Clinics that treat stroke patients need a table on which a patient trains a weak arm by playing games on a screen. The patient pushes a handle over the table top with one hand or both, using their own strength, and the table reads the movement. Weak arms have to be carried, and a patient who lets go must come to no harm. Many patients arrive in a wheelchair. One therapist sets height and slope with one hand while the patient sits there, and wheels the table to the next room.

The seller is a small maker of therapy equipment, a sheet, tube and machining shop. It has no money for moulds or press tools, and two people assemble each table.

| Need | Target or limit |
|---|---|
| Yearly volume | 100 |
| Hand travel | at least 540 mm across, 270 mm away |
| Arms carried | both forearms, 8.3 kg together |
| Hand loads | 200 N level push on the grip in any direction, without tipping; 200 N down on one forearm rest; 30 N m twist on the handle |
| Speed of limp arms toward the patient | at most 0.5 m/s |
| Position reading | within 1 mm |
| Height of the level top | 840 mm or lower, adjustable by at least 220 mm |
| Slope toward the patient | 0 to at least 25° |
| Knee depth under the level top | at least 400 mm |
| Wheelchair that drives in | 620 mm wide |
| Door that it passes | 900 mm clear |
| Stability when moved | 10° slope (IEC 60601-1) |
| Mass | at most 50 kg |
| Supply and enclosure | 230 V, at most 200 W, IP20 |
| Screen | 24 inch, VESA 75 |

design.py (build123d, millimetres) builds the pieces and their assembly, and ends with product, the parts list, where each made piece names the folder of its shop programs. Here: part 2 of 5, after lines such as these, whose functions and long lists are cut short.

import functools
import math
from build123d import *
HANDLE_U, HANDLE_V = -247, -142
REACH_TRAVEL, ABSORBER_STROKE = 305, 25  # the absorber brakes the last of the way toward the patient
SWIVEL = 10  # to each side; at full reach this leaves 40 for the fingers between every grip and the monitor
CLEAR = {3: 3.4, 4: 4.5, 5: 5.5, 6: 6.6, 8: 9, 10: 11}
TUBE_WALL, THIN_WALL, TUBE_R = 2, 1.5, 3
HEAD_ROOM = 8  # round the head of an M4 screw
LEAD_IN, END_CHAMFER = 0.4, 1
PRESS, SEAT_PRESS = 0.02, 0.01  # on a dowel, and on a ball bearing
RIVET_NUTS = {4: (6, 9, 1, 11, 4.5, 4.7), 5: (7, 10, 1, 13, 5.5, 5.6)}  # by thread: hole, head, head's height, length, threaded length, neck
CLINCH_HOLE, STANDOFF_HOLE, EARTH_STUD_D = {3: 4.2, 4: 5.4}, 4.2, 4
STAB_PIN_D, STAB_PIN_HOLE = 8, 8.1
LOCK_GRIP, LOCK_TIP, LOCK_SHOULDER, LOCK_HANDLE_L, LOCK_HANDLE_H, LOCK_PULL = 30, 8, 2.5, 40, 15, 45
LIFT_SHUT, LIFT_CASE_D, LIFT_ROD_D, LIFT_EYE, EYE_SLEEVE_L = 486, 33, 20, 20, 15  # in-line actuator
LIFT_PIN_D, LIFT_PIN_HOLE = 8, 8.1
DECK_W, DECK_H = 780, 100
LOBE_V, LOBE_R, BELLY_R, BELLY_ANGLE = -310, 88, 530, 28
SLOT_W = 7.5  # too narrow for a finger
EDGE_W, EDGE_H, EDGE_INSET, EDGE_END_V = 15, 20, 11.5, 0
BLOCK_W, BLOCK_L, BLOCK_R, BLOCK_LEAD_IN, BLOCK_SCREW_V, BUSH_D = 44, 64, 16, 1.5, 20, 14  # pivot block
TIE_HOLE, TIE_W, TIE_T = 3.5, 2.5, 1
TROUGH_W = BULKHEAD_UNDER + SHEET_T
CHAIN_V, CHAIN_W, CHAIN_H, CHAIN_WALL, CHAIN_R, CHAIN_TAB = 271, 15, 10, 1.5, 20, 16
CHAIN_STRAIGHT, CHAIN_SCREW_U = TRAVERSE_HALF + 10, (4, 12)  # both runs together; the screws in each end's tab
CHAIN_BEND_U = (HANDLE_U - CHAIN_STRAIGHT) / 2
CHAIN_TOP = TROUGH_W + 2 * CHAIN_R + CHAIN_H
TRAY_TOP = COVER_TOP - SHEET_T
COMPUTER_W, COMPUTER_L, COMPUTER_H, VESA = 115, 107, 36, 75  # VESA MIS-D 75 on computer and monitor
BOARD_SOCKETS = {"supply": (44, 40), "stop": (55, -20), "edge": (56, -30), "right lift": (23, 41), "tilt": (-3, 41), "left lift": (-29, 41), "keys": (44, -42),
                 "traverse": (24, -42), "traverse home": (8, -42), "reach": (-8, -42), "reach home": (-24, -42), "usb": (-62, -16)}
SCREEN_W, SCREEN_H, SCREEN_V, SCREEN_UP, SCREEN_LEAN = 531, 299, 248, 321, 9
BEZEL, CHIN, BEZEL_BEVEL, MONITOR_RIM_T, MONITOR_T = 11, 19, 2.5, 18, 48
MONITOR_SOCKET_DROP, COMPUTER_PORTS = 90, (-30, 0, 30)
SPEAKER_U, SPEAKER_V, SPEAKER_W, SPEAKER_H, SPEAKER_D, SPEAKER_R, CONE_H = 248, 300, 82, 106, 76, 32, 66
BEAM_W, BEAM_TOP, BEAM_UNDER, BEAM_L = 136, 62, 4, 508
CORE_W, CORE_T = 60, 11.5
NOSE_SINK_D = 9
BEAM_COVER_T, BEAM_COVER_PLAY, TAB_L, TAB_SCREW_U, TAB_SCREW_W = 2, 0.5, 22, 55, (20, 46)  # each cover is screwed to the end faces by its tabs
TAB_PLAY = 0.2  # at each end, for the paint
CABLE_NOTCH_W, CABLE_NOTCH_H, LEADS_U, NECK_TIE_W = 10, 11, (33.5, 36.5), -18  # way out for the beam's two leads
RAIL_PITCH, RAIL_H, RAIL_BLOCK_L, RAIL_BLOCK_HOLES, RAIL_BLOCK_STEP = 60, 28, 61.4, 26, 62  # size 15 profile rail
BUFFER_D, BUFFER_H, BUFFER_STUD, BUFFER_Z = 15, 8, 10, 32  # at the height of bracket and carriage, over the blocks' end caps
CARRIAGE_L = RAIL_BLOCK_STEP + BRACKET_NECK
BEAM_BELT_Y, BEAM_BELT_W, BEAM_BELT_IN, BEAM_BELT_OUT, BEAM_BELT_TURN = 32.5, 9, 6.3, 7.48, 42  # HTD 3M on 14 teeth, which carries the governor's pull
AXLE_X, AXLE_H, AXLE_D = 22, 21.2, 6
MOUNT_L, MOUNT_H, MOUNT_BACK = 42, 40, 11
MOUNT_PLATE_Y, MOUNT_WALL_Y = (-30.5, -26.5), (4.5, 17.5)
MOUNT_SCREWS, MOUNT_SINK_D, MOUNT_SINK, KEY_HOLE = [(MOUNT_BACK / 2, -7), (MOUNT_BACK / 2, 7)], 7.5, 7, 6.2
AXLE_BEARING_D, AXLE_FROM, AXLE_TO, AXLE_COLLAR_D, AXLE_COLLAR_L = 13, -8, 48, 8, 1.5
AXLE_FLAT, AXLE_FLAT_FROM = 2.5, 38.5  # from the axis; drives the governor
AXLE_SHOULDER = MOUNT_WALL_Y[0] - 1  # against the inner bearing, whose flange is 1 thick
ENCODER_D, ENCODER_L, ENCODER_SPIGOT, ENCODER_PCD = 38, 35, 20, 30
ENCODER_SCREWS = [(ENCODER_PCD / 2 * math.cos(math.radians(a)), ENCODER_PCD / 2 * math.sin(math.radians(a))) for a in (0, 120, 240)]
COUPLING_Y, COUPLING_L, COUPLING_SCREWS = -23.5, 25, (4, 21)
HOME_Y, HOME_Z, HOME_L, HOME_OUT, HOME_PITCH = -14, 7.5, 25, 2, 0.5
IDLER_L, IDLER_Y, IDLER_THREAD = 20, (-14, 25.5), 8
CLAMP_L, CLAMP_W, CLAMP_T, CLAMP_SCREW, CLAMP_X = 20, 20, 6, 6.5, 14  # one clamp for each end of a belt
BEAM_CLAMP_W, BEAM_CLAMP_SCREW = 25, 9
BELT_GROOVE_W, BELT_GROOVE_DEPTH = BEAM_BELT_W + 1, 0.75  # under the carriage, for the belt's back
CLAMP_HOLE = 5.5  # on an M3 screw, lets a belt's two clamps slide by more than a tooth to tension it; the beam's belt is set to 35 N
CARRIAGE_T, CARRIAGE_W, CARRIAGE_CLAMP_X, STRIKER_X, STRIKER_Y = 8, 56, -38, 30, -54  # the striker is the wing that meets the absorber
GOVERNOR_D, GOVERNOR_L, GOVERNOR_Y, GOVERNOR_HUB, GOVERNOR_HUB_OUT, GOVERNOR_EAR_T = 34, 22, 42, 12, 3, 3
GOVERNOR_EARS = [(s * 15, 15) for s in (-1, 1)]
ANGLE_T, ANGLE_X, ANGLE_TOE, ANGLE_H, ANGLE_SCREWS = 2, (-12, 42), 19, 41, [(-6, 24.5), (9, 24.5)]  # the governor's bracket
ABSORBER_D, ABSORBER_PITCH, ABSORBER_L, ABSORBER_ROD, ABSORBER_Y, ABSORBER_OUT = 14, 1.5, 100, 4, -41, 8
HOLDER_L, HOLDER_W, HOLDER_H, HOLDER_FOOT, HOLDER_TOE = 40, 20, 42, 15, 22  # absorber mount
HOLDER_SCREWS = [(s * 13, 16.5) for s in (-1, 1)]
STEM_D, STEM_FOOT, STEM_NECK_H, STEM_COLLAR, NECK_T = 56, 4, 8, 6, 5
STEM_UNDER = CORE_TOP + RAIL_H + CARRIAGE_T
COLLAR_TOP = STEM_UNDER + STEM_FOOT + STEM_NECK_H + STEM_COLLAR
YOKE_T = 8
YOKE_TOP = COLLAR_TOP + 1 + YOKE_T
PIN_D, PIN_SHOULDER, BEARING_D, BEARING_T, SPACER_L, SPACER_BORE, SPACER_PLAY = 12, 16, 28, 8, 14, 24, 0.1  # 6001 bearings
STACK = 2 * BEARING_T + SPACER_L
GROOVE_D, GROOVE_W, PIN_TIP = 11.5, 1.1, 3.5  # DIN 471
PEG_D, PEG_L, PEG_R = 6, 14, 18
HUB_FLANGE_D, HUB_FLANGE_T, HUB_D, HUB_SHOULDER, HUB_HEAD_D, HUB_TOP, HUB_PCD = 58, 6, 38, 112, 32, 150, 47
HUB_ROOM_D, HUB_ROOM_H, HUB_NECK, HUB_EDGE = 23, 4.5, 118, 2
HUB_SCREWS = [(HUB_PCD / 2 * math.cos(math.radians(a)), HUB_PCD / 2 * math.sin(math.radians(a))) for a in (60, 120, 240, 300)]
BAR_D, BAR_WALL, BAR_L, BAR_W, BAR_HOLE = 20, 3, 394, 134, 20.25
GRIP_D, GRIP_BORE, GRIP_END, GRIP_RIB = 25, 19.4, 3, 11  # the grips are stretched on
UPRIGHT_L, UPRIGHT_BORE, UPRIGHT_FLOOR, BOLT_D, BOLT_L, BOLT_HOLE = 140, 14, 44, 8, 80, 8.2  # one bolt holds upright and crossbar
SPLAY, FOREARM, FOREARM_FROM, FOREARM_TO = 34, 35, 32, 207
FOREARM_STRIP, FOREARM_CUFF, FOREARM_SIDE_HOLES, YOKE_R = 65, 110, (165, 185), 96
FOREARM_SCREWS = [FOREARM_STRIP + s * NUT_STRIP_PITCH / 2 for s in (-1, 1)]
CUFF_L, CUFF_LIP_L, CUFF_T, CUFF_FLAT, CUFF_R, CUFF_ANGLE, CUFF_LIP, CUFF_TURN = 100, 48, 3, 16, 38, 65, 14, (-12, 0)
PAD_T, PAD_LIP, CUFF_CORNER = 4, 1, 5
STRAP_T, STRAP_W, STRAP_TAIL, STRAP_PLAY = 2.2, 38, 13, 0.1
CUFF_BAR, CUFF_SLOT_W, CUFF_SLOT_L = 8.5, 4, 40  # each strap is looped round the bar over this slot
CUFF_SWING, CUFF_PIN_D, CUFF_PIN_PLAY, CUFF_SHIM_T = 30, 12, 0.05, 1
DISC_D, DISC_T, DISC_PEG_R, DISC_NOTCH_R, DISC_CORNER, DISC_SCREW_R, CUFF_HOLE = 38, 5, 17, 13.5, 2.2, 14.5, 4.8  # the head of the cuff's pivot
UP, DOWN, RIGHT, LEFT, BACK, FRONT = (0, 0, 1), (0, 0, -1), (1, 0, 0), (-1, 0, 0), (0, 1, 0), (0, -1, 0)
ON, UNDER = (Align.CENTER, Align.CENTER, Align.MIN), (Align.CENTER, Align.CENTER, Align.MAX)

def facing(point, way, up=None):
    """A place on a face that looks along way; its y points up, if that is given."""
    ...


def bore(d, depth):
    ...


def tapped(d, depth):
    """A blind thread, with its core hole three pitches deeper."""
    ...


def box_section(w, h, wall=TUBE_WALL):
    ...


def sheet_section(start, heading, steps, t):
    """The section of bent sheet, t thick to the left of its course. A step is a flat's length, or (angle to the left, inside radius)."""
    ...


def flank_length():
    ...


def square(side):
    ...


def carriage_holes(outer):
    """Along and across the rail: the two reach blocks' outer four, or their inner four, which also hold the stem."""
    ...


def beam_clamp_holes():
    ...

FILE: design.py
def make_beam_cover():
    """One half; the handle's neck runs in the gap between the two. With its four screws out it slides off sideways."""
    t, corner, toe, end = BEAM_COVER_T, 2 * BEAM_COVER_T, CORE_W / 2 + BEAM_COVER_PLAY, BEAM_L / 2 - BEAM_COVER_PLAY
    web, middle, face = BEAM_TOP - BEAM_UNDER - 2 * corner, (BEAM_TOP + BEAM_UNDER) / 2, BEAM_L / 2 - TAB_PLAY
    channel = [BEAM_W / 2 - toe - corner, (90, t), web, (90, t), (BEAM_W - SLOT_W) / 2 - corner]
    tabs = [TAB_L - corner, (90, t), 2 * (face - corner), (90, t), TAB_L - corner]
    with BuildPart() as cover:
        extrude(Plane.XZ * sheet_section((toe, BEAM_UNDER), 0, channel, t), amount=end, both=True)
        with Locations(*[(BEAM_W / 2, s * face, middle) for s in (-1, 1)]):
            Box(2 * corner, 2 * (corner + t), web, mode=Mode.SUBTRACT)  # relief for the tabs' bends
        extrude(Plane.XY.offset(middle) * sheet_section((BEAM_W / 2 - TAB_L, -face), 0, tabs, t), amount=web / 2 - t, both=True)
        with Locations(*[facing((TAB_SCREW_U, s * face, w), (0, s, 0)) for s in (-1, 1) for w in TAB_SCREW_W]):
            bore(CLINCH_HOLE[4], t)
        with BuildSketch(Plane.XY.offset(BEAM_UNDER)):
            with Locations((toe, end), (toe, -end)):
                RectangleRounded(2 * CABLE_NOTCH_W, 2 * CABLE_NOTCH_H, 3)
        extrude(amount=t, mode=Mode.SUBTRACT)
    return cover.part


def make_encoder_mount():
    """Zero on the rail's seat, at the face that carries the buffer. A U: the encoder on one leg, the pulley's bearings in the other."""
    (face, plate), (wall, outer) = MOUNT_PLATE_Y, MOUNT_WALL_Y
    with BuildPart() as mount:
        with BuildSketch():
            Polygon((0, face), (MOUNT_L, face), (MOUNT_L, plate), (MOUNT_BACK, plate), (MOUNT_BACK, wall), (MOUNT_L, wall), (MOUNT_L, outer), (0, outer), align=None)
        extrude(amount=MOUNT_H)
        with Locations(facing((AXLE_X, face, AXLE_H), FRONT)):
            bore(ENCODER_SPIGOT, plate - face)
            bore(AXLE_BEARING_D - SEAT_PRESS, outer - face)
        mouths = mount.edges().filter_by(GeomType.CIRCLE).group_by(Axis.Y)
        chamfer(mouths[0] + mouths[-1], LEAD_IN)
        with Locations(*[facing((AXLE_X + x, outer, AXLE_H + z), BACK) for x, z in ENCODER_SCREWS]):
            bore(KEY_HOLE, outer - wall)  # lets the encoder's screws and their key through
            bore(CLEAR[3], outer - face)
        with Locations(*[(x, y, MOUNT_H) for x, y in MOUNT_SCREWS]):
            bore(MOUNT_SINK_D, MOUNT_SINK)
            bore(CLEAR[4], MOUNT_H)
        with Locations(facing((0, 0, BUFFER_Z), LEFT)):
            bore(4, MOUNT_BACK)  # M4
        with Locations(facing((0, HOME_Y, HOME_Z), LEFT)):
            bore(5, MOUNT_BACK)  # M5 x 0.5
    return mount.part


def make_idler_mount():
    """Zero as for the encoder mount, at the rail's other end. Two more, without an idler, carry the front rail's buffers."""
    with BuildPart() as mount:
        with BuildSketch():
            with Locations((-IDLER_L / 2, sum(IDLER_Y) / 2)):
                Rectangle(IDLER_L, IDLER_Y[1] - IDLER_Y[0])
        extrude(amount=MOUNT_H)
        with Locations(*[(-x, y, MOUNT_H) for x, y in MOUNT_SCREWS]):
            bore(MOUNT_SINK_D, MOUNT_SINK)
            bore(CLEAR[4], MOUNT_H)
        with Locations(facing((0, 0, BUFFER_Z), RIGHT)):
            bore(4, IDLER_L)  # M4
        with Locations(facing((-IDLER_L / 2, IDLER_Y[1], AXLE_H), BACK)):
            tapped(5, IDLER_THREAD)
    return mount.part


def make_absorber_mount():
    """Zero on the rail's seat, under the absorber's axis; its toe stands on the core."""
    side = HOLDER_W / 2
    with BuildPart() as mount:
        with BuildSketch(Plane.YZ):
            Polygon((-side, 0), (HOLDER_TOE, 0), (HOLDER_TOE, HOLDER_FOOT), (side, HOLDER_FOOT), (side, HOLDER_H), (-side, HOLDER_H), align=None)
        extrude(amount=HOLDER_L / 2, both=True)
        with Locations(facing((HOLDER_L / 2, 0, BUFFER_Z), RIGHT)):
            bore(ABSORBER_D, HOLDER_L)  # M14 x 1.5
        with Locations(*[(x, y, HOLDER_FOOT) for x, y in HOLDER_SCREWS]):
            bore(CLEAR[5], HOLDER_FOOT)
    return mount.part


def make_pulley_shaft():
    """Along z, which is y of the encoder mount."""
    with BuildPart() as shaft:
        with Locations((0, 0, AXLE_FROM)):
            Cylinder(AXLE_D / 2, AXLE_TO - AXLE_FROM, align=ON)
        chamfer(shaft.edges().filter_by(GeomType.CIRCLE), LEAD_IN)
        with Locations((0, 0, AXLE_SHOULDER)):
            Cylinder(AXLE_COLLAR_D / 2, AXLE_COLLAR_L, align=UNDER)
        with Locations((0, -AXLE_FLAT - AXLE_D / 2, AXLE_FLAT_FROM)):
            Box(AXLE_D, AXLE_D, AXLE_TO, align=ON, mode=Mode.SUBTRACT)
    return shaft.part


def make_governor_bracket():
    """Zero as for the encoder mount. Its foot is screwed down last, where the shaft has drawn it."""
    corner = 2 * ANGLE_T
    steps = [GOVERNOR_Y - ANGLE_TOE - corner, (90, ANGLE_T), ANGLE_H - corner]
    with BuildPart() as bracket:
        extrude(Plane.YZ.offset(ANGLE_X[0]) * sheet_section((ANGLE_TOE, 0), 0, steps, ANGLE_T), amount=ANGLE_X[1] - ANGLE_X[0], dir=RIGHT)
        fillet(bracket.edges().filter_by(Axis.Y).group_by(Axis.Z)[-1], 3)
        with Locations(*[(x, y, ANGLE_T) for x, y in ANGLE_SCREWS]):
            bore(CLEAR[4], ANGLE_T)
        with Locations(facing((AXLE_X, GOVERNOR_Y, AXLE_H), BACK, UP)):
            bore(GOVERNOR_HUB + 1, ANGLE_T)
            with Locations(*GOVERNOR_EARS):
                bore(3, ANGLE_T)  # M3
    return bracket.part


def make_carriage():
    """Lies on the two reach blocks; zero under the handle's pin."""
    end, side, wing, clamps = CARRIAGE_L / 2, CARRIAGE_W / 2, BEAM_BELT_Y + BEAM_CLAMP_W / 2 + 3, CARRIAGE_CLAMP_X + CLAMP_X + CLAMP_L / 2
    with BuildPart() as carriage:
        with BuildSketch():
            Polygon((-end, -side), (STRIKER_X, -side), (STRIKER_X, STRIKER_Y), (end, STRIKER_Y), (end, side), (clamps + 14, side), (clamps, wing), (-end, wing), align=None)
            fillet(vertices(), 7)
        extrude(amount=CARRIAGE_T)
        with Locations((0, BEAM_BELT_Y)):
            Box(CARRIAGE_L, BELT_GROOVE_W, BELT_GROOVE_DEPTH, align=ON, mode=Mode.SUBTRACT)
        for places, d in ((carriage_holes(True) + carriage_holes(False), CLEAR[4]), (beam_clamp_holes(), CLAMP_HOLE)):
            with Locations(*places):
                Hole(d / 2)
    return carriage.part


# ======== Handle; z is w


def make_stem():
    """A spool with a thin neck for the covers' gap, and the swivel pin on top."""
    neck, clip = STEM_UNDER + STEM_FOOT, YOKE_TOP + STACK
    with BuildPart() as stem:
        with BuildSketch(Plane.XZ):
            Polygon((0, STEM_UNDER), (STEM_D / 2, STEM_UNDER), (STEM_D / 2, COLLAR_TOP), (PIN_SHOULDER / 2, COLLAR_TOP), (PIN_SHOULDER / 2, YOKE_TOP), (PIN_D / 2, YOKE_TOP),
                    (PIN_D / 2, clip), (GROOVE_D / 2, clip), (GROOVE_D / 2, clip + GROOVE_W), (PIN_D / 2, clip + GROOVE_W), (PIN_D / 2, clip + PIN_TIP), (0, clip + PIN_TIP), align=None)
        revolve()
        chamfer(stem.edges().group_by(Axis.Z)[-1], END_CHAMFER)
        with Locations(*[(s * (NECK_T + STEM_D) / 2, 0, neck) for s in (-1, 1)]):
            Box(STEM_D, STEM_D + 2, STEM_NECK_H, align=ON, mode=Mode.SUBTRACT)
        with Locations(*[(u, v, COLLAR_TOP) for v, u in carriage_holes(False)]):
            bore(HEAD_ROOM, STEM_COLLAR)  # lets the screws' heads through
            bore(CLEAR[4], COLLAR_TOP - STEM_UNDER)
        with Locations((PEG_R, 0, COLLAR_TOP)):
            bore(PEG_D - PRESS, STEM_COLLAR)
    return stem.part


def make_yoke():
    """Closes the hub from below and carries the forearm bars. The flanks of its arc notch meet the stem's peg."""
    flank = SWIVEL + math.degrees(math.asin(PEG_D / 2 / PEG_R))
    with BuildSketch() as notch:
        with BuildLine():
            rim = CenterArc((0, 0), PEG_R + PEG_D / 2 + 0.8, -flank, 2 * flank)
            Polyline(rim @ 0, (0, 0), rim @ 1)
        make_face()
    with BuildPart() as yoke:
        with BuildSketch(Plane.XY.offset(YOKE_TOP)):
            Circle(HUB_FLANGE_D / 2 + 1)
            with Locations(*[Rot(0, 0, s * SPLAY) * Pos(0, -YOKE_R / 2) for s in (-1, 1)]):
                RectangleRounded(FOREARM - 2 * TUBE_R, YOKE_R, 6)
            Circle(SPACER_BORE / 2, mode=Mode.SUBTRACT)
            add(notch.sketch, mode=Mode.SUBTRACT)
            with Locations(*HUB_SCREWS):
                Circle(2, mode=Mode.SUBTRACT)  # M4
            with Locations(*[Rot(0, 0, s * SPLAY) * Pos(0, -r) for s in (-1, 1) for r in FOREARM_SCREWS]):
                Circle(CLEAR[5] / 2, mode=Mode.SUBTRACT)
        extrude(amount=-YOKE_T)
    return yoke.part


def spacer(outside, inside):
    with BuildPart() as sleeve:
        Cylinder(outside / 2, SPACER_L, align=ON)
        Hole(inside / 2)
        chamfer(sleeve.edges().filter_by(GeomType.CIRCLE), LEAD_IN)
    return sleeve.part


def make_outer_spacer():
    return spacer(BEARING_D - SPACER_PLAY, SPACER_BORE)


def make_inner_spacer():
    return spacer(PIN_SHOULDER, PIN_D + SPACER_PLAY)


def make_hub():
    seat, flange = YOKE_TOP + STACK, YOKE_TOP + HUB_FLANGE_T
    with BuildPart() as hub:
        with BuildSketch(Plane.XZ):
            Polygon((BEARING_D / 2 + LEAD_IN, YOKE_TOP), (HUB_FLANGE_D / 2, YOKE_TOP), (HUB_FLANGE_D / 2, flange), (HUB_D / 2, flange), (HUB_D / 2, HUB_SHOULDER), (HUB_HEAD_D / 2, HUB_NECK),
                    (HUB_HEAD_D / 2, HUB_TOP - HUB_EDGE), (HUB_HEAD_D / 2 - HUB_EDGE, HUB_TOP), (0, HUB_TOP), (0, seat + HUB_ROOM_H), (HUB_ROOM_D / 2, seat + HUB_ROOM_H), (HUB_ROOM_D / 2, seat),
                    (BEARING_D / 2, seat), (BEARING_D / 2, YOKE_TOP + LEAD_IN), align=None)
        revolve()
        with Locations(facing((0, 0, BAR_W), RIGHT)):
            Hole(BAR_HOLE / 2)
        with Locations((0, 0, HUB_TOP)):
            bore(BOLT_HOLE, HUB_TOP - BAR_W)
            bore(BOLT_D, HUB_TOP - seat)  # M8, under the crossbar
        with Locations(facing((0, HUB_HEAD_D / 2, BAR_W), BACK)):
            bore(4, HUB_HEAD_D / 2)  # M4 set screw
        with Locations(*[(x, y, flange) for x, y in HUB_SCREWS]):
            bore(CLEAR[4], HUB_FLANGE_T)
    return hub.part


def make_crossbar():
    with BuildPart() as bar:
        with BuildSketch(Plane.YZ):
            Circle(BAR_D / 2)
            Circle(BAR_D / 2 - BAR_WALL, mode=Mode.SUBTRACT)
        extrude(amount=BAR_L / 2, both=True)
        Hole(BOLT_HOLE / 2)  # the upright's bolt pins it
    return bar.part


def make_upright():
    """Zero on the hub's top. Its bolt is tightened from above with a long key, before the grip goes on."""
    with BuildPart() as upright:
        Cylinder(BAR_D / 2, UPRIGHT_L, align=ON)
        chamfer(upright.edges().group_by(Axis.Z)[-1], END_CHAMFER)
        with Locations((0, 0, UPRIGHT_L)):
            bore(UPRIGHT_BORE, UPRIGHT_L - UPRIGHT_FLOOR)
            bore(BOLT_HOLE, UPRIGHT_L)
    return upright.part


def make_forearm_bar():
    """Points to -y from the handle's axis; zero on its underside."""
    with BuildPart() as bar:
        extrude(Plane.XZ.offset(FOREARM_FROM) * Pos(0, FOREARM / 2) * box_section(FOREARM, FOREARM), amount=FOREARM_TO - FOREARM_FROM)
        with Locations(*[facing((0, -r, 0), DOWN) for r in FOREARM_SCREWS]):
            bore(CLEAR[5], TUBE_WALL)
        with Locations(*[facing((FOREARM / 2, -r, FOREARM / 2), RIGHT) for r in FOREARM_SIDE_HOLES]):
            bore(CLEAR[5], FOREARM)
        with Locations((0, -FOREARM_CUFF, FOREARM)):
            bore(BUSH_D, FOREARM)
        with Locations((0, -FOREARM_CUFF - DISC_PEG_R, FOREARM)):
            bore(SPRING_PIN_D, FOREARM)
    return bar.part


def disc_notch(outside):
    """The room in which the peg swings, out to this radius."""
    flank = CUFF_SWING + math.degrees(math.asin(SPRING_PIN_D / 2 / DISC_PEG_R))
    with BuildSketch() as notch:
        with BuildLine():
            root, rim = [CenterArc((0, 0), r, -90 - flank, 2 * flank) for r in (DISC_NOTCH_R, outside)]
            for end in (0, 1):
                Line(root @ end, rim @ end)
        make_face()
        fillet(vertices(), DISC_CORNER)
    return notch.sketch


def make_cuff_pivot():
    """A pin under a disc, whose underside is z = 0. The flanks of its notch meet the bar's peg; the left shell takes one outer thread, the right shell the other."""
    groove, _, t = E_CLIP[CUFF_PIN_D]
    with BuildPart() as pivot:
        Cylinder(DISC_D / 2, DISC_T, align=ON)
        Cylinder((CUFF_PIN_D - CUFF_PIN_PLAY) / 2, CUFF_GRIP + PIN_TIP, align=UNDER)
        chamfer(pivot.edges().group_by(Axis.Z)[0], END_CHAMFER)
        with BuildSketch(Plane.XY.offset(-CUFF_GRIP - t)):
            Circle(CUFF_PIN_D)
            Circle(groove / 2, mode=Mode.SUBTRACT)
        extrude(amount=CUFF_GROOVE_W, mode=Mode.SUBTRACT)
        extrude(disc_notch(DISC_D), amount=DISC_T, dir=UP, mode=Mode.SUBTRACT)
        with Locations((0, 0, DISC_T)):
            tapped(4, 7)
        with Locations(*[Rot(0, 0, s * SPLAY) * Pos(0, DISC_SCREW_R, DISC_T) for s in (-1, 1)]):
            bore(4, DISC_T)  # M4
    return pivot.part


def cuff_lip(side, depth=0, along=0):
    """The place at the top of one of the cuff's lips, depth inside its outer face and along down from its edge; it looks outward."""
    sin, cos = math.sin(math.radians(CUFF_ANGLE)), math.cos(math.radians(CUFF_ANGLE))
    r, run = CUFF_R + CUFF_T - depth, CUFF_LIP - along
    return facing((side * (CUFF_FLAT / 2 + r * sin + run * cos), 0, CUFF_R + CUFF_T - r * cos + run * sin), (side * sin, 0, -cos), BACK)


def cuff_oval():
    """The outline of the cuff's blank, two arcs from lip to lip, rolled up. The two cuffs pass each other at every angle."""
    r, rise = CUFF_R + CUFF_T / 2, (CUFF_L - CUFF_LIP_L) / 2
    wing = r * math.radians(CUFF_ANGLE)
    half = CUFF_FLAT / 2 + wing + CUFF_LIP
    arc = (half**2 + rise**2) / (2 * rise)
    with BuildPart() as oval:
        for k in range(-11, 12):
            along = half * k / 10
            bottom = max(-CUFF_FLAT / 2, min(CUFF_FLAT / 2, along))
            rolled = max(-wing, min(wing, along - bottom))
            with BuildSketch(Pos(bottom, 0, CUFF_R + CUFF_T) * Rot(0, -math.degrees(rolled / r), 0) * Pos(along - bottom - rolled, 0, -CUFF_R) * Plane.YZ.location):
                Rectangle(CUFF_L - 2 * (arc - math.sqrt(arc**2 - along**2)), 4 * PAD_T)
        loft()
    return oval.part


def trough(depth, t, lip):
    """A layer of the cuff, t thick, that lies depth inside the shell's outer face."""
    start, wing, oval = cuff_lip(-1, depth, CUFF_LIP - lip).position, (CUFF_ANGLE, CUFF_R + CUFF_T - depth - t), cuff_oval()
    with BuildPart() as layer:
        extrude(Plane.XZ * sheet_section((start.X, start.Z), -CUFF_ANGLE, [lip, wing, CUFF_FLAT, wing, lip], t), amount=CUFF_L, both=True)
        add(oval, mode=Mode.INTERSECT)
    return layer.part


def make_cuff_shell():
    with BuildPart() as shell:
        add(trough(0, CUFF_T, CUFF_LIP))
        fillet(shell.edges().filter_by(lambda edge: abs(edge.length - CUFF_T) < 0.05), CUFF_CORNER)
        with Locations((0, 0, CUFF_T), (0, DISC_SCREW_R, CUFF_T)):
            CounterSinkHole(CUFF_HOLE / 2, NOSE_SINK_D / 2, CUFF_T, 90)
        with BuildSketch(*[cuff_lip(s, 0, CUFF_BAR + CUFF_SLOT_W / 2) for s in (-1, 1)]):
            RectangleRounded(CUFF_SLOT_W, CUFF_SLOT_L, 1)
        extrude(amount=-CUFF_T, mode=Mode.SUBTRACT)
        with Locations(*[cuff_lip(s, 0, CUFF_BAR / 2) for s in (-1, 1)]):
            bore(3, CUFF_T)  # M3; the screw only keeps the strap's loop from creeping round
    return shell.part


def make_cuff_pad():
    return trough(CUFF_T, PAD_T, PAD_LIP)


# ======== Bought units, drawn to their sizes


def strap_half(side, layer):
    """One end goes through a lip's slot, round its bar, and is sewn back on itself for 58 or more. The free end lies in the empty cuff, on so many layers; over an arm the two halves lap by 55 to 85."""
    t, outside = STRAP_T, CUFF_R + CUFF_T
    tail = CUFF_T + PAD_T + layer * (t + STRAP_PLAY)  # the depths of its two layers
    free = tail + t + STRAP_PLAY
    wing = (CUFF_ANGLE, outside - free - t)
    steps = [STRAP_TAIL, (-CUFF_ANGLE, outside - tail - t), CUFF_LIP, (180, (tail - CUFF_T - t) / 2), CUFF_BAR, (-180, CUFF_T / 2), CUFF_BAR, (-180, free / 2), CUFF_LIP, wing, CUFF_FLAT, wing, CUFF_LIP]
    across = Plane(origin=(0, 0, 0), x_dir=(-side, 0, 0), z_dir=(0, side, 0))
    with BuildPart() as strap:
        extrude(across * sheet_section((STRAP_TAIL - CUFF_FLAT / 2, tail + t), 180, steps, t), amount=STRAP_W / 2, both=True)
        with Locations((0, 0, free), cuff_lip(side, free, CUFF_BAR / 2)):
            Box(1, STRAP_W - 6, t)  # the two ends of a box stitch
        with Locations(cuff_lip(side, -t, CUFF_BAR / 2)):
            bore(3.2, t)
    return strap.part


def make_cuff_strap():
    return strap_half(-1, 0)


def make_hook_strap():
    return strap_half(1, 2)


def make_grip(length):
    """Ribbed rubber grip, closed at z = length."""
    with BuildPart() as grip:
        Cylinder(GRIP_D / 2, length, align=ON)
        fillet(grip.edges().group_by(Axis.Z)[-1], 4)
        with BuildSketch(Plane.XZ):
            with Locations(*[(GRIP_D / 2 + 0.8, z) for z in range(GRIP_RIB, int(length) - 8, GRIP_RIB)]):
                Circle(1.6)
        revolve(mode=Mode.SUBTRACT)
        Cylinder(GRIP_BORE / 2, length - GRIP_END, align=ON, mode=Mode.SUBTRACT)
    return grip.part


def make_monitor_case():
    """Zero at the middle of its VESA face; the screen looks to -y."""
    w, h, drop = SCREEN_W + 2 * BEZEL, SCREEN_H + BEZEL + CHIN, (BEZEL - CHIN) / 2
    with BuildPart() as case:
        with BuildSketch(Plane.XZ.offset(MONITOR_T)):
            with Locations((0, drop)):
                RectangleRounded(w, h, 3)
        extrude(amount=-MONITOR_RIM_T)
        chamfer(case.faces().sort_by(Axis.Y)[0].edges(), BEZEL_BEVEL)
        for y, width, height, r in ((MONITOR_T - MONITOR_RIM_T, w - 16, h - 16, 12), (12, 420, 260, 40), (0, 300, 230, 50)):  # its back
            with BuildSketch(Plane.XZ.offset(y)):
                with Locations((0, drop)):
                    RectangleRounded(width, height, r)
        loft(ruled=True)
        with Locations(Plane.XZ.offset(MONITOR_T)):
            Box(SCREEN_W + 2.2, SCREEN_H + 2.2, 4, align=UNDER, mode=Mode.SUBTRACT)
        with Locations(*[facing((x, 0, z), BACK) for x, z in square(VESA)]):
            bore(4, 10)
        with BuildSketch(Plane.XZ):
            with Locations((-10, -MONITOR_SOCKET_DROP)):
                Rectangle(15, 6)  # HDMI
            with Locations((12, -MONITOR_SOCKET_DROP)):
                Circle(3)  # supply
            with Locations((0, 90)):
                with GridLocations(10, 1, 20, 1):
                    Rectangle(3, 20)  # vents
        extrude(amount=4, mode=Mode.SUBTRACT)
    return case.part


def make_monitor_screen():
    with BuildPart() as screen:
        with Locations(Plane.XZ.offset(MONITOR_T - 1)):
            Box(SCREEN_W, SCREEN_H, 3, align=UNDER)
    return screen.part


def speaker_outline(inset=0):
    with BuildSketch() as outline:
        with Locations((0, SPEAKER_H / 2)):
            Trapezoid(SPEAKER_W + 4 - 2 * inset, SPEAKER_H - 2 * inset, 86.5, rotation=180)
        fillet(outline.vertices().group_by(Axis.Y)[-1], SPEAKER_R - inset)
        fillet(outline.vertices().group_by(Axis.Y)[0], SPEAKER_R - 8 - inset)
    return outline.sketch


def make_speaker_shell():
    """Stands on z = 0; its face is y = 0."""
    with BuildPart() as shell:
        extrude(Plane.XZ * speaker_outline(), amount=SPEAKER_D, dir=BACK)
        fillet(shell.faces().sort_by(Axis.Y)[-1].edges(), 22)
        fillet(shell.faces().sort_by(Axis.Y)[0].edges(), 2)
        extrude(Plane.XZ * speaker_outline(4), amount=8, dir=BACK, mode=Mode.SUBTRACT)
    return shell.part

def make_speaker_baffle():
    with BuildPart() as baffle:
        extrude(Plane.XZ * speaker_outline(4), amount=8, dir=BACK)
        with Locations(facing((0, 0, CONE_H), FRONT)):
            Cone(15, 24, 6, align=UNDER, mode=Mode.SUBTRACT)
            Torus(26, 2)
    return baffle.part


def make_speaker_cone():
    with BuildPart() as cone:
        with BuildSketch():
            with BuildLine():
                Polyline((0, 0), (0, 6), (14, 6))
                RadiusArc((14, 6), (0, 0), 19)
            make_face()
        revolve(axis=Axis.Y)
    return cone.part


def make_lift_case():
    """In-line actuator: motor, planetary gear and screw in one tube. Zero at its eye, the rod leaves to -z."""
    shoulder, end = LIFT_EYE / 2 + 4, LIFT_SHUT - 24
    with BuildPart() as case:
        with Locations((0, 0, -shoulder)):
            Cylinder(LIFT_CASE_D / 2, end - shoulder, align=UNDER)
        chamfer(case.edges().filter_by(GeomType.CIRCLE), 1)
        with BuildSketch(Plane.YZ):
            Circle(LIFT_EYE / 2)
            Rectangle(LIFT_EYE, shoulder, align=(Align.CENTER, Align.MAX))
            Circle(LIFT_PIN_HOLE / 2, mode=Mode.SUBTRACT)
        extrude(amount=LIFT_EYE / 2, both=True)
        with Locations((0, 0, -130)):
            bore(LIFT_ROD_D + 0.2, end)
    return case.part


def make_lift_rod():
    with BuildPart() as rod:
        with Locations((0, 0, -LIFT_EYE / 2)):
            Cylinder(LIFT_ROD_D / 2, LIFT_SHUT - 125, align=ON)
        chamfer(rod.edges().group_by(Axis.Z)[0], 2)
        with Locations(facing((0, 0, 0), RIGHT)):
            Hole(LIFT_PIN_HOLE / 2)
    return rod.part


def make_computer():
    with BuildPart() as computer:
        with BuildSketch():
            RectangleRounded(COMPUTER_W, COMPUTER_L, 8)
        extrude(amount=COMPUTER_H)
        with Locations((0, 0, COMPUTER_H)):
            with GridLocations(8, 1, 12, 1):
                Box(4, COMPUTER_L, 6, align=UNDER, mode=Mode.SUBTRACT)  # cooling fins
        with Locations(*[(x, COMPUTER_L / 2, 16) for x in COMPUTER_PORTS], (COMPUTER_W / 2, BOARD_SOCKETS["usb"][1], 16)):
            Box(13, 13, 6, mode=Mode.SUBTRACT)
        with Locations(*[facing((x, y, 0), DOWN) for x, y in square(VESA)]):
            bore(4, 6)
    return computer.part


def make_encoder_body():
    """Along z, its face on z = 0 and its shaft to +z."""
    with BuildPart() as body:
        Cylinder(ENCODER_D / 2, ENCODER_L, align=UNDER)
        chamfer(body.edges().group_by(Axis.Z)[0], 1)
        Cylinder(ENCODER_SPIGOT / 2 - 0.02, 5, align=ON)
        with Locations((0, 0, 5)):
            bore(AXLE_D + 0.06, 18)
            with Locations((0, 0, -6)):
                bore(10.06, 6.1)
        with Locations(*ENCODER_SCREWS):
            bore(3, 7)
    return body.part


def make_encoder_shaft():
    with BuildPart() as shaft:
        with Locations((0, 0, -12)):
            Cylinder(AXLE_D / 2, 30, align=ON)
        with Locations((0, 0, -1.05)):
            Cylinder(5, 6, align=UNDER)
    return shaft.part


def make_governor_case():
    """Along z, its face on z = 0. Freewheel, step-up gear and flyweights are inside."""
    with BuildPart() as case:
        Cylinder(GOVERNOR_D / 2, GOVERNOR_L, align=ON)
        chamfer(case.edges().group_by(Axis.Z)[-1], 1)
        with BuildSketch():
            for x, y in GOVERNOR_EARS:
                with Locations((x / 2, y / 2)):
                    SlotCenterToCenter(math.hypot(x, y), 7, math.degrees(math.atan2(y, x)))
            with Locations(*GOVERNOR_EARS):
                Circle(CLEAR[3] / 2, mode=Mode.SUBTRACT)
        extrude(amount=GOVERNOR_EAR_T)
        Cylinder(GOVERNOR_HUB / 2 + 0.05, 12.1, align=ON, mode=Mode.SUBTRACT)
        with Locations((0, 0, 7.95)):
            Cylinder(10.05, 4.15, align=ON, mode=Mode.SUBTRACT)
    return case.part


def make_governor_rotor():
    with BuildPart() as rotor:
        with Locations((0, 0, 12)):
            Cylinder(GOVERNOR_HUB / 2, 12 + GOVERNOR_HUB_OUT, align=UNDER)
            Cylinder(10, 4, align=UNDER)
        with BuildSketch(Plane.XY.offset(-GOVERNOR_HUB_OUT)):
            Circle(AXLE_D / 2 + 0.03)
            with Locations((0, AXLE_FLAT + 0.03 + AXLE_D / 2)):
                Rectangle(AXLE_D, AXLE_D, mode=Mode.SUBTRACT)
        extrude(amount=10, mode=Mode.SUBTRACT)
    return rotor.part


def make_coupling():
    with BuildPart() as coupling:
        Cylinder(9.5, COUPLING_L, align=ON)
        Hole(AXLE_D / 2)
        for k in range(4):  # the cuts that let it bend
            with Locations(Pos(0, 0, 9.5 + 2 * k) * Rot(0, 0, 90 * k) * Pos(5, 0, 0)):
                Box(20, 20, 0.6, mode=Mode.SUBTRACT)
        with Locations(*[facing((0, -9.5, z), FRONT) for z in COUPLING_SCREWS]):
            bore(4, 9.5)
    return coupling.part


def make_belt(centres, width, land, back):
    """Toothed belt, cut from the roll, round pulleys at x = 0 and x = -centres."""
    with BuildPart() as belt:
        with BuildSketch():
            with Locations((-centres / 2, 0)):
                SlotCenterToCenter(centres, 2 * back)
                SlotCenterToCenter(centres, 2 * land, mode=Mode.SUBTRACT)
        extrude(amount=width / 2, both=True)
    return belt.part


def make_belt_clamp(width, screw, belt_w, land):
    """Toothed clamp; its top is z = 0, and one end of the belt lies in its groove."""
    with BuildPart() as clamp:
        Box(CLAMP_L, width, CLAMP_T, align=UNDER)
        Box(CLAMP_L, belt_w + 0.2, RAIL_H - AXLE_H - land, align=UNDER, mode=Mode.SUBTRACT)
        with Locations(*[(0, s * screw) for s in (-1, 1)]):
            Hole(1.5)
    return clamp.part


def make_idler_wheel(face, land, flange_d):
    with BuildPart() as wheel:
        Cylinder(land, face)
        with Locations(*[(0, 0, s * (face + 1) / 2) for s in (1, -1)]):
            Cylinder(flange_d / 2, 1)
        with Locations(*[(0, 0, s * (face / 2 + 1)) for s in (1, -1)]):  # the bearings' shields lie back from the flanges
            Cylinder(5.5, 1.8, mode=Mode.SUBTRACT)
        Hole(4.08)
        Cylinder(4.8, 4.1, mode=Mode.SUBTRACT)
    return wheel.part


def make_idler_sleeve(belt_y):
    with BuildPart() as sleeve:
        Cylinder(4, 2 * (belt_y - IDLER_Y[1]))
        Cylinder(4.7, 3.7)
        Hole(2.55)
    return sleeve.part


def make_buffer():
    with BuildPart() as buffer:
        Cylinder(BUFFER_D / 2, BUFFER_H, align=ON)
        fillet(buffer.edges().group_by(Axis.Z)[-1], 1.5)
        Cylinder(2, BUFFER_STUD, align=UNDER)
    return buffer.part


def make_absorber_body():
    """Its nose, which is the stop, is z = 0; the rod leaves to +z."""
    with BuildPart() as body:
        Cylinder(ABSORBER_D / 2, ABSORBER_L, align=UNDER)
        chamfer(body.edges().filter_by(GeomType.CIRCLE), END_CHAMFER)
        bore(ABSORBER_ROD + 0.1, 2 * ABSORBER_STROKE + 5)
        with Locations((0, 0, -ABSORBER_L)):
            Box(2, ABSORBER_D, 5, mode=Mode.SUBTRACT)  # for a screwdriver
    return body.part


def make_absorber_rod():
    with BuildPart() as rod:
        Cylinder(ABSORBER_ROD / 2, 2 * ABSORBER_STROKE)
        chamfer(rod.edges().filter_by(GeomType.CIRCLE), LEAD_IN)
    return rod.part


def make_energy_chain():
    """In deck coordinates: from the deck's middle round its bend to the gantry. Its links are left off"""
    def course(inset):
        steps = [-CHAIN_BEND_U, (-180, CHAIN_R - CHAIN_H / 2 + inset), HANDLE_U - CHAIN_BEND_U]
        return Plane.XZ.offset(-CHAIN_V) * sheet_section((0, TROUGH_W + CHAIN_H - inset), 180, steps, CHAIN_H - 2 * inset)

    tabs = [(0, TROUGH_W + CHAIN_WALL), (HANDLE_U, CHAIN_TOP)]
    with BuildPart() as chain:
        extrude(course(0), amount=CHAIN_W / 2, both=True)
        extrude(course(CHAIN_WALL), amount=CHAIN_W / 2 - CHAIN_WALL, both=True, mode=Mode.SUBTRACT)
        with Locations(*[(u + CHAIN_TAB / 2, CHAIN_V, w) for u, w in tabs]):
            Box(CHAIN_TAB, CHAIN_W, CHAIN_WALL, align=UNDER)
        with Locations(*[(u + x, CHAIN_V, w) for u, w in tabs for x in CHAIN_SCREW_U]):
            bore(3.2, CHAIN_WALL)
    return chain.part


def make_safety_edge():
    """In deck coordinates: a hollow rubber profile with a chain of contacts that open when it is pressed. It is drawn solid"""
    inset, side, flat = EDGE_INSET - EDGE_W / 2, EDGE_END_V - LOBE_V, flank_length()
    lobe = (90 + BELLY_ANGLE, LOBE_R - inset - EDGE_W)
    steps = [side, lobe, flat, (-2 * BELLY_ANGLE, BELLY_R + inset), flat, lobe, side]
    with BuildPart() as edge:
        extrude(Plane.XY.offset(TRAY_TOP) * sheet_section((inset - DECK_W / 2, EDGE_END_V), -90, steps, EDGE_W), amount=EDGE_H, dir=DOWN)
        fillet(edge.edges().group_by(Axis.Z)[0].filter_by(lambda rim: rim.length > 2 * EDGE_W), EDGE_W / 2 - 1)
    return edge.part


def make_lock_pin():
    """Quick-release pin; its shoulder bears on z = 0."""
    with BuildPart() as pin:
        Cylinder(STAB_PIN_D / 2, LOCK_GRIP + LOCK_TIP, align=UNDER)
        chamfer(pin.edges().group_by(Axis.Z)[0], END_CHAMFER)
        Cylinder(6, LOCK_SHOULDER, align=ON)
        Cylinder(STAB_PIN_D / 2, LOCK_SHOULDER + LOCK_HANDLE_H / 2, align=ON)
    return pin.part


def make_lock_pin_handle():
    with BuildPart() as handle:
        with BuildSketch(Plane.XY.offset(LOCK_SHOULDER)):
            SlotOverall(LOCK_HANDLE_L, LOCK_HANDLE_H)
        extrude(amount=LOCK_HANDLE_H)
        fillet(handle.edges().group_by(Axis.Z)[0] + handle.edges().group_by(Axis.Z)[-1], 1.5)
        with Locations((0, 0, LOCK_SHOULDER + LOCK_HANDLE_H)):
            Cylinder(4, 4, align=ON)  # the button
        Cylinder(STAB_PIN_D / 2, LOCK_SHOULDER + LOCK_HANDLE_H / 2, align=ON, mode=Mode.SUBTRACT)
    return handle.part


def make_home_switch():
    with BuildPart() as switch:
        Cylinder(2.5, HOME_L, align=UNDER)
        chamfer(switch.edges().filter_by(GeomType.CIRCLE), 0.3)
    return switch.part


def make_rail(length, count):
    with BuildPart() as rail:
        add(profile_rail_helper(length, 0))
        with Locations((0, 0, PROFILE_RAIL_HR)):
            with GridLocations(RAIL_PITCH, 1, count, 1):
                CounterBoreHole(PROFILE_RAIL_HOLE / 2, PROFILE_RAIL_HEAD / 2, PROFILE_RAIL_SINK)
    return rail.part


def make_plug(w, h, head, deep, wall=TUBE_WALL):
    """Ribbed plug for box tube; the tube's end is z = 0."""
    with BuildPart() as plug:
        with BuildSketch():
            RectangleRounded(w, h, TUBE_R)
        extrude(amount=head)
        fillet(plug.faces().sort_by(Axis.Z)[-1].edges(), head * 0.4)
        with BuildSketch():
            RectangleRounded(w - 2 * wall - 2, h - 2 * wall - 2, 0.5)
        extrude(amount=-deep)
        with BuildSketch(*[Plane.XY.offset(-deep * k / 3.3) for k in (1, 2, 3)]):
            RectangleRounded(w - 2 * wall, h - 2 * wall, TUBE_R - wall)
        extrude(amount=1)
        Box(w - 2 * wall - 5, h - 2 * wall - 5, deep, align=UNDER, mode=Mode.SUBTRACT)
    return plug.part


def make_grommet(hole, inside, t):
    """Its tapered lip is pushed through the panel."""
    with BuildPart() as grommet:
        Cylinder(hole / 2 + 2.5, 2, align=ON)
        fillet(grommet.edges().group_by(Axis.Z)[-1], 1.2)
        Cylinder(hole / 2, t, align=UNDER)
        with Locations((0, 0, -t)):
            Cone(hole / 2 - 0.5, hole / 2 + 0.8, 2, align=UNDER)
        Hole(inside / 2)
    return grommet.part


def make_gland():
    """M12 cable gland; its hexagon lies on z = 0."""
    with BuildPart() as gland:
        with BuildSketch():
            RegularPolygon(7.5, 6, major_radius=False)
        extrude(amount=3.5)
        with BuildSketch(Plane.XZ):
            Polygon((0, -8), (6, -8), (6, 5.5), (8.4, 5.5), (8.4, 16), (6, 22), (0, 22), align=None)
        revolve()
        Hole(3.25)
    return gland.part


def make_tie(length, width):
    """Cable tie, drawn tight round this room; the room begins at the origin and runs along x, and the head lies at -x."""
    with BuildPart() as tie:
        with BuildSketch():
            with Locations((length / 2, 0)):
                RectangleRounded(length + 2 * TIE_T, width + 2 * TIE_T, TIE_T)
                Rectangle(length, width, mode=Mode.SUBTRACT)
        extrude(amount=TIE_W / 2, both=True)
        Box(3.6, 5, 4.7, align=(Align.MAX, Align.CENTER, Align.CENTER))
    return tie.part


# ======== Standard parts

HEX_KEY = {4: 3, 5: 4, 6: 5, 8: 6}
SMALL_KEY = {3: 2, 4: 2.5, 5: 3}
E_CLIP = {6.35: (5, 11, 0.7), 8: (6, 12, 0.7), 12: (9, 18.5, 1.1)}  # DIN 6799 by pin: groove, outside, thickness


def socket(across, top, depth):
    with BuildSketch(Plane.XY.offset(top)) as hexagon:
        RegularPolygon(across / 2, 6, major_radius=False)
    return extrude(hexagon.sketch, amount=-depth, mode=Mode.SUBTRACT)


@functools.cache
def cap_screw(d, length):
    with BuildPart() as screw:
        Cylinder({4: 7, 5: 8.5, 6: 10, 8: 13}[d] / 2, d, align=ON)
        Cylinder(d / 2, length, align=UNDER)
        socket(HEX_KEY[d], d, 0.55 * d)
    return screw.part


@functools.cache
def button_screw(d, length):
    r, high = {3: 5.7, 4: 7.6, 5: 9.5}[d] / 2, 0.55 * d
    with BuildPart() as screw:
        with BuildSketch(Plane.XZ):
            with BuildLine():
                Polyline((0.42 * d, high), (0, high), (0, -length), (d / 2, -length), (d / 2, 0), (r, 0), (r, 0.15 * high))
                RadiusArc((0.42 * d, high), (r, 0.15 * high), 1.1 * d)
            make_face()
        revolve()
        socket(SMALL_KEY[d], high, 0.6 * high)
    return screw.part


def countersunk_screw(d, length):
    with BuildPart() as screw:
        Cone(d / 2, 1.12 * d, 0.62 * d, align=UNDER)
        Cylinder(d / 2, length, align=UNDER)
        socket(SMALL_KEY[d], 0, 0.45 * d)
    return screw.part


@functools.cache
def set_screw(d, length):
    with BuildPart() as screw:
        Cylinder(d / 2, length, align=UNDER)
        chamfer(screw.edges().group_by(Axis.Z)[0], 0.12 * d)
        socket(d / 2, 0, 0.45 * d)
    return screw.part


def tapping_screw(d, length):
    with BuildPart() as screw:
        with BuildSketch(Plane.XZ):
            Polygon((0, -length), (0.35, -length), (d / 2, 2.8 - length), (d / 2, 0), (3.3, 0), (3.3, 1.7), (2.25, 2.9), (0, 2.9), align=None)
        revolve()
        with Locations((0, 0, 2.9)):
            Box(3.6, 0.8, 1.5, align=UNDER, mode=Mode.SUBTRACT)
            Box(0.8, 3.6, 1.5, align=UNDER, mode=Mode.SUBTRACT)
    return screw.part


def nut(d, across, height, collar=0):
    with BuildPart() as hexagon:
        with BuildSketch():
            RegularPolygon(across / 2, 6, major_radius=False)
        extrude(amount=height)
        Cylinder(across / 2 - 0.3, height + collar, align=ON)
        Hole(d / 2)
    return hexagon.part


def ring(inside, outside, height):
    with BuildPart() as sleeve:
        Cylinder(outside / 2, height, align=ON)
        if inside:
            Hole(inside / 2)
    return sleeve.part


@functools.cache
def clinch_nut(d):
    outside, height = {3: (6.3, 1.5), 4: (7.9, 2)}[d]
    with BuildPart() as clinch:
        Cylinder(outside / 2, height, align=ON)
        Cylinder(CLINCH_HOLE[d] / 2, 0.9, align=UNDER)
        Hole(d / 2)
    return clinch.part


@functools.cache
def rivet_nut(d):
    """Drawn before it is set; its head lies on z = 0."""
    hole, head, high, length, threaded, neck = RIVET_NUTS[d]
    with BuildPart() as insert:
        Cylinder(head / 2, high, align=ON)
        Cylinder(hole / 2 - 0.05, length - high, align=UNDER)
        chamfer(insert.edges().group_by(Axis.Z)[0], LEAD_IN)
        with Locations((0, 0, high)):
            bore(d, length)
            bore(neck, length - threaded)
    return insert.part


def bearing_ring(inside, outside, width, outer, flange=0):
    """One ring of a ball bearing, standing on z = 0; the balls and shields go with the outer one."""
    land = inside + 0.32 * (outside - inside)
    with BuildPart() as race:
        Cylinder((outside if outer else land) / 2, width, align=ON)
        if flange:
            Cylinder(flange / 2, 1, align=ON)
        Hole((land + 0.06 if outer else inside) / 2)
        if outer:
            with Locations((0, 0, 0), (0, 0, width)):
                Cylinder((outside - land + inside) / 2, 0.6, mode=Mode.SUBTRACT)
    return race.part


def clevis_pin(d, grip):
    """Headed pin with a groove for an E-clip; the head bears on z = 0."""
    groove, _, t = E_CLIP[d]
    with BuildPart() as pin:
        Cylinder(d / 2 - 0.02, grip + 3.5, align=UNDER)
        chamfer(pin.edges().group_by(Axis.Z)[0], 0.6)
        Cylinder(d / 2 + 2.5, 3, align=ON)
        with BuildSketch(Plane.XY.offset(-grip - 0.1)):
            Circle(d)
            Circle(groove / 2, mode=Mode.SUBTRACT)
        extrude(amount=-t - 0.05, mode=Mode.SUBTRACT)
    return pin.part


def e_clip(d):
    """Open toward +y."""
    groove, outside, t = E_CLIP[d]
    with BuildPart() as clip:
        with BuildSketch():
            Circle(outside / 2)
            Circle(groove / 2, mode=Mode.SUBTRACT)
            Rectangle(0.85 * groove, outside, align=(Align.CENTER, Align.MIN), mode=Mode.SUBTRACT)
        extrude(amount=t)
    return clip.part


# ======== Catalogue units

PROFILE_RAIL_WR = 15  # rail width
PROFILE_RAIL_HR = 15  # rail height
PROFILE_RAIL_WAIST = 11  # rail width between the ball tracks
PROFILE_RAIL_HOLE = 4.5  # rail's screw hole
PROFILE_RAIL_HEAD = 7.5  # counterbore diameter
PROFILE_RAIL_SINK = 5.3  # counterbore depth
PROFILE_RAIL_GAP = 4.3  # carriage's height above the rail's underside
PROFILE_RAIL_W = 34  # carriage width
PROFILE_RAIL_BODY = 34  # carriage width below the flange; W where it has none
PROFILE_RAIL_FLANGE = 7  # flange thickness
PROFILE_RAIL_LB = 39.4  # length of its steel block
PROFILE_RAIL_TH = 4  # carriage holes' thread
PROFILE_RAIL_DEEP = 5  # carriage holes' thread depth


def profile_rail_helper(length, play):  # the rail's section, grown by the play, drawn along x
    w, n, h = PROFILE_RAIL_WR / 2 + play, PROFILE_RAIL_WAIST / 2 + play, PROFILE_RAIL_HR
    with BuildPart() as bar:
        with BuildSketch(Plane.YZ):
            with BuildLine():
                Polyline((0, -play), (w, -play), (w, h * 0.45), (n, h * 0.58), (n, h * 0.68), (w, h * 0.8), (w, h * 0.95 + play), (w - h * 0.05, h + play), (0, h + play), close=True)
            make_face()
            mirror(about=Plane.YZ)
        extrude(amount=length / 2, both=True)
    return bar.part


def make_profile_rail_carriage():
    with BuildPart() as carriage:
        with Locations((0, 0, RAIL_H)):
            Box(PROFILE_RAIL_LB, PROFILE_RAIL_BODY, RAIL_H - PROFILE_RAIL_GAP, align=(Align.CENTER, Align.CENTER, Align.MAX))
            Box(PROFILE_RAIL_LB, PROFILE_RAIL_W, PROFILE_RAIL_FLANGE, align=(Align.CENTER, Align.CENTER, Align.MAX))
        chamfer(carriage.edges().filter_by(Axis.X).group_by(Axis.Z)[-1], RAIL_H * 0.02)
        with Locations((0, 0, PROFILE_RAIL_GAP)):  # the plastic end caps, a little smaller than the block
            Box(RAIL_BLOCK_L, PROFILE_RAIL_BODY * 0.97, (RAIL_H - PROFILE_RAIL_GAP) * 0.95, align=(Align.CENTER, Align.CENTER, Align.MIN))
        with Locations((RAIL_BLOCK_L / 2 - RAIL_H * 0.04, 0, PROFILE_RAIL_GAP), (RAIL_H * 0.04 - RAIL_BLOCK_L / 2, 0, PROFILE_RAIL_GAP)):  # the line between cap and end seal
            Box(0.3, PROFILE_RAIL_W, RAIL_H, align=(Align.CENTER, Align.CENTER, Align.MIN), mode=Mode.SUBTRACT)
            Box(0.3, PROFILE_RAIL_BODY * 0.94, (RAIL_H - PROFILE_RAIL_GAP) * 0.92, align=(Align.CENTER, Align.CENTER, Align.MIN))
        add(profile_rail_helper(RAIL_BLOCK_L, 0.15), mode=Mode.SUBTRACT)
        with Locations((0, 0, RAIL_H - PROFILE_RAIL_DEEP / 2)):
            with GridLocations(RAIL_BLOCK_HOLES, RAIL_BLOCK_HOLES, 2, 2):
                Cylinder(PROFILE_RAIL_TH / 2, PROFILE_RAIL_DEEP, mode=Mode.SUBTRACT)
    return carriage.part


LINEAR_ACTUATOR_RET = 205  # pin to pin, drawn in; with the stroke added when out
LINEAR_ACTUATOR_PIN = 6.4  # pin holes
LINEAR_ACTUATOR_LUG = 20  # rear eye's width and thickness
LINEAR_ACTUATOR_SLOT = 0  # slot across both eyes for a flat tab, 0 in solid eyes that go inside a fork
LINEAR_ACTUATOR_ROD = 20  # rod diameter, also the front eye's thickness
LINEAR_ACTUATOR_TUBE = 33  # tube diameter
LINEAR_ACTUATOR_MOTOR = 38  # motor diameter plus 4
LINEAR_ACTUATOR_OFF = 38  # tube's axis to motor's axis
LINEAR_ACTUATOR_CAN = 58  # motor length above the gearbox
LINEAR_ACTUATOR_GEAR = 30  # gearbox height


def make_linear_actuator_housing():
    low = LINEAR_ACTUATOR_LUG / 2 + 4  # gearbox's underside
    top = LINEAR_ACTUATOR_RET - LINEAR_ACTUATOR_ROD / 2 - LINEAR_ACTUATOR_PIN / 2 - 4
    with BuildPart() as housing:
        with BuildSketch(Plane.XY.offset(low)):
            with Locations((-LINEAR_ACTUATOR_OFF / 2, 0)):
                SlotCenterToCenter(LINEAR_ACTUATOR_OFF, LINEAR_ACTUATOR_MOTOR + 6)
        extrude(amount=LINEAR_ACTUATOR_GEAR)
        fillet(housing.edges().group_by(Axis.Z)[0] + housing.edges().group_by(Axis.Z)[-1], 2.5)
        with BuildSketch(Plane.XY.offset(low + LINEAR_ACTUATOR_GEAR * 0.6)):
            with Locations((-LINEAR_ACTUATOR_OFF / 2, 0)):
                SlotCenterToCenter(LINEAR_ACTUATOR_OFF, LINEAR_ACTUATOR_MOTOR + 7)
                SlotCenterToCenter(LINEAR_ACTUATOR_OFF, LINEAR_ACTUATOR_MOTOR + 5, mode=Mode.SUBTRACT)
        extrude(amount=0.6, mode=Mode.SUBTRACT)  # gearbox joint
        with Locations((0, 0, low / 2 + 1)):
            Box(LINEAR_ACTUATOR_LUG, LINEAR_ACTUATOR_LUG, low + 2)
        with Locations(Location((0, 0, 0), (90, 0, 0))):
            Cylinder(LINEAR_ACTUATOR_LUG / 2, LINEAR_ACTUATOR_LUG)
            Cylinder(LINEAR_ACTUATOR_PIN / 2, 2 * LINEAR_ACTUATOR_LUG, mode=Mode.SUBTRACT)
        if LINEAR_ACTUATOR_SLOT:
            with Locations((0, 0, -2)):
                Box(2 * LINEAR_ACTUATOR_LUG, LINEAR_ACTUATOR_SLOT, LINEAR_ACTUATOR_LUG, mode=Mode.SUBTRACT)
        with Locations((-LINEAR_ACTUATOR_OFF * 0.9, 0, low - 5)):
            Cylinder(5, 12)  # cable gland
            Cylinder(2.5, 30)
        with Locations((0, 0, (low + LINEAR_ACTUATOR_GEAR + top) / 2)):
            Cylinder(LINEAR_ACTUATOR_TUBE / 2, top - low - LINEAR_ACTUATOR_GEAR)
        with Locations((0, 0, top - 7)):
            Cylinder(LINEAR_ACTUATOR_TUBE / 2 + 1.5, 14)  # end cap with the wiper
        with Locations((0, 0, low + LINEAR_ACTUATOR_GEAR - 2)):
            Cylinder(LINEAR_ACTUATOR_ROD / 2 + 0.15, LINEAR_ACTUATOR_RET, align=(Align.CENTER, Align.CENTER, Align.MIN), mode=Mode.SUBTRACT)
    return housing.part


def make_linear_actuator_motor():
    with BuildPart() as motor:
        with Locations((-LINEAR_ACTUATOR_OFF, 0, LINEAR_ACTUATOR_LUG / 2 + 4 + LINEAR_ACTUATOR_GEAR)):
            Cylinder(LINEAR_ACTUATOR_MOTOR / 2 - 2, LINEAR_ACTUATOR_CAN, align=(Align.CENTER, Align.CENTER, Align.MIN))
            fillet(motor.edges().group_by(Axis.Z)[-1], 3)
    return motor.part


def make_linear_actuator_rod():
    with BuildPart() as rod:
        with Locations((0, 0, LINEAR_ACTUATOR_RET + LINEAR_ACTUATOR_ROD / 2)):
            Cylinder(LINEAR_ACTUATOR_ROD / 2, LINEAR_ACTUATOR_RET + LINEAR_ACTUATOR_ROD / 2 - LINEAR_ACTUATOR_LUG / 2 - 4 - LINEAR_ACTUATOR_GEAR, align=(Align.CENTER, Align.CENTER, Align.MAX))
        chamfer(rod.edges().group_by(Axis.Z)[-1], 2)
        with Locations(Location((0, 0, LINEAR_ACTUATOR_RET), (90, 0, 0))):
            Cylinder(LINEAR_ACTUATOR_PIN / 2, 2 * LINEAR_ACTUATOR_ROD, mode=Mode.SUBTRACT)
        if LINEAR_ACTUATOR_SLOT:
            with Locations((0, 0, LINEAR_ACTUATOR_RET + 2)):
                Box(2 * LINEAR_ACTUATOR_ROD, LINEAR_ACTUATOR_SLOT, LINEAR_ACTUATOR_ROD, mode=Mode.SUBTRACT)
    return rod.part


STEM_CASTOR_D = 75  # wheel diameter
STEM_CASTOR_W = 25  # tread width
STEM_CASTOR_H = 100  # height from the floor to the head's top
STEM_CASTOR_OFF = 30  # axle's distance from the swivel axis
STEM_CASTOR_HEAD = 44  # swivel head diameter
STEM_CASTOR_CUP = 5  # height of the head's fixed cup
STEM_CASTOR_T = 2.5  # sheet thickness of the fork
STEM_CASTOR_KING = 12  # diameter of the king pin
STEM_CASTOR_STEM = 10  # stem diameter, 0 for a bolt hole
STEM_CASTOR_STEML = 25  # stem length above the head, 0 for a bolt hole
STEM_CASTOR_PITCH = 1.5  # thread pitch, 0 for a plain stem or a bolt hole
STEM_CASTOR_HOLE = 0  # bolt hole through the head, 0 for a stem
STEM_CASTOR_HUB = 29  # room between the fork's legs, the hub's length
STEM_CASTOR_AXLE = 8  # axle diameter
STEM_CASTOR_BRAKE = 1  # 1 with a brake pedal, 0 without
STEM_CASTOR_REACH = 79.5  # farthest reach behind the swivel axis: the wheel or the pedal


def make_stem_castor_head():
    down = (Align.CENTER, Align.CENTER, Align.MAX)
    with BuildPart() as head:
        Cylinder(STEM_CASTOR_HEAD / 2, STEM_CASTOR_CUP, align=down)
        fillet(head.edges().sort_by(Axis.Z)[-1], STEM_CASTOR_CUP * 0.5)
        Cylinder(STEM_CASTOR_KING / 2, STEM_CASTOR_CUP + STEM_CASTOR_T + 2.4, align=down)
        with Locations((0, 0, -STEM_CASTOR_CUP - STEM_CASTOR_T - 0.4)):
            Cylinder(STEM_CASTOR_KING / 2 + 2.5, 2, align=down)  # the king pin's riveted end, under the fork
        if STEM_CASTOR_HOLE:
            Cylinder(STEM_CASTOR_HOLE / 2, 3 * STEM_CASTOR_H, mode=Mode.SUBTRACT)
        else:
            Cylinder(STEM_CASTOR_STEM / 2, STEM_CASTOR_STEML, align=(Align.CENTER, Align.CENTER, Align.MIN))
            chamfer(head.edges().sort_by(Axis.Z)[-1], 1)
            if not STEM_CASTOR_PITCH:  # groove of the spring ring
                with Locations((0, 0, STEM_CASTOR_STEML * 0.7)):
                    Torus(STEM_CASTOR_STEM / 2 + 0.4, 1, mode=Mode.SUBTRACT)
    return head.part


def make_stem_castor_fork():
    top = -STEM_CASTOR_CUP - 0.2
    axle = STEM_CASTOR_D / 2 - STEM_CASTOR_H
    with BuildPart() as fork:
        with BuildSketch(Plane.XY.offset(top)):
            Circle(STEM_CASTOR_HEAD / 2)
            Rectangle(STEM_CASTOR_HEAD * 0.7, STEM_CASTOR_HUB + 2 * STEM_CASTOR_T)
        extrude(amount=-STEM_CASTOR_T)
        for s in (-1, 1):  # the legs trail back to the axle
            with BuildSketch(Plane.XZ.offset(s * (STEM_CASTOR_HUB + STEM_CASTOR_T) / 2)):
                with Locations((0, top - STEM_CASTOR_T / 2)):
                    Rectangle(STEM_CASTOR_HEAD * 0.7, STEM_CASTOR_T)
                with Locations((STEM_CASTOR_OFF, axle)):
                    Circle(STEM_CASTOR_AXLE * 1.3)
                make_hull()
            extrude(amount=STEM_CASTOR_T / 2, both=True)
        if STEM_CASTOR_BRAKE:
            with BuildSketch(Plane.XZ):
                with Locations((STEM_CASTOR_OFF, axle)):
                    Circle(STEM_CASTOR_D / 2 + 4.5)
                    Circle(STEM_CASTOR_D / 2 + 2, mode=Mode.SUBTRACT)
                    with Locations((0, STEM_CASTOR_D / 2)):
                        Rectangle(STEM_CASTOR_D * 0.54, STEM_CASTOR_D * 0.3, mode=Mode.INTERSECT)
                with Locations((STEM_CASTOR_REACH, axle + STEM_CASTOR_D * 0.42 + 1.5)):
                    Rectangle(STEM_CASTOR_REACH - STEM_CASTOR_OFF - STEM_CASTOR_D * 0.25, 3, align=(Align.MAX, Align.MIN))
            extrude(amount=STEM_CASTOR_HUB / 2, both=True)
        with Locations(Location((STEM_CASTOR_OFF, 0, axle), (90, 0, 0))):
            Cylinder(STEM_CASTOR_AXLE / 2, STEM_CASTOR_HUB + 2 * STEM_CASTOR_T)
            Cylinder(STEM_CASTOR_AXLE * 0.85, STEM_CASTOR_HUB + 2 * STEM_CASTOR_T + STEM_CASTOR_AXLE * 0.8)  # axle heads
            Cylinder(STEM_CASTOR_AXLE * 0.85, STEM_CASTOR_HUB, mode=Mode.SUBTRACT)
            Cylinder(STEM_CASTOR_AXLE / 2, STEM_CASTOR_HUB)
        Cylinder(STEM_CASTOR_KING / 2 + 0.1, 2 * (STEM_CASTOR_CUP + STEM_CASTOR_T + 0.2), mode=Mode.SUBTRACT)
    return fork.part


def make_stem_castor_wheel():
    with BuildPart() as wheel:
        with Locations(Location((STEM_CASTOR_OFF, 0, STEM_CASTOR_D / 2 - STEM_CASTOR_H), (90, 0, 0))):
            Cylinder(STEM_CASTOR_D / 2, STEM_CASTOR_W)
            fillet(wheel.edges().filter_by(GeomType.CIRCLE), STEM_CASTOR_W * 0.2)
            Cylinder(STEM_CASTOR_D * 0.37, STEM_CASTOR_W, mode=Mode.SUBTRACT)
            Cylinder(STEM_CASTOR_D * 0.37, STEM_CASTOR_W * 0.5)  # the wheel's web, set in from the tread
            Cylinder(STEM_CASTOR_AXLE * 1.15, STEM_CASTOR_HUB - 0.4)
            Cylinder(STEM_CASTOR_AXLE / 2 + 0.1, STEM_CASTOR_HUB, mode=Mode.SUBTRACT)
    return wheel.part


TIMING_PULLEY_TEETH = 20  # teeth
TIMING_PULLEY_OD = 12.22  # diameter over the teeth
TIMING_PULLEY_DEPTH = 0.75  # groove depth
TIMING_PULLEY_TOP = 1.3  # groove width at the mouth
TIMING_PULLEY_BOT = 1.12  # groove width at the bottom
TIMING_PULLEY_ROUND = 0.5  # groove corner radius
TIMING_PULLEY_FACE = 7  # width between the flanges
TIMING_PULLEY_FD = 16  # flange diameter
TIMING_PULLEY_FT = 1  # flange thickness
TIMING_PULLEY_HUB = 16  # hub diameter
TIMING_PULLEY_HUBL = 7  # hub length
TIMING_PULLEY_BORE = AXLE_D  # bore, H8
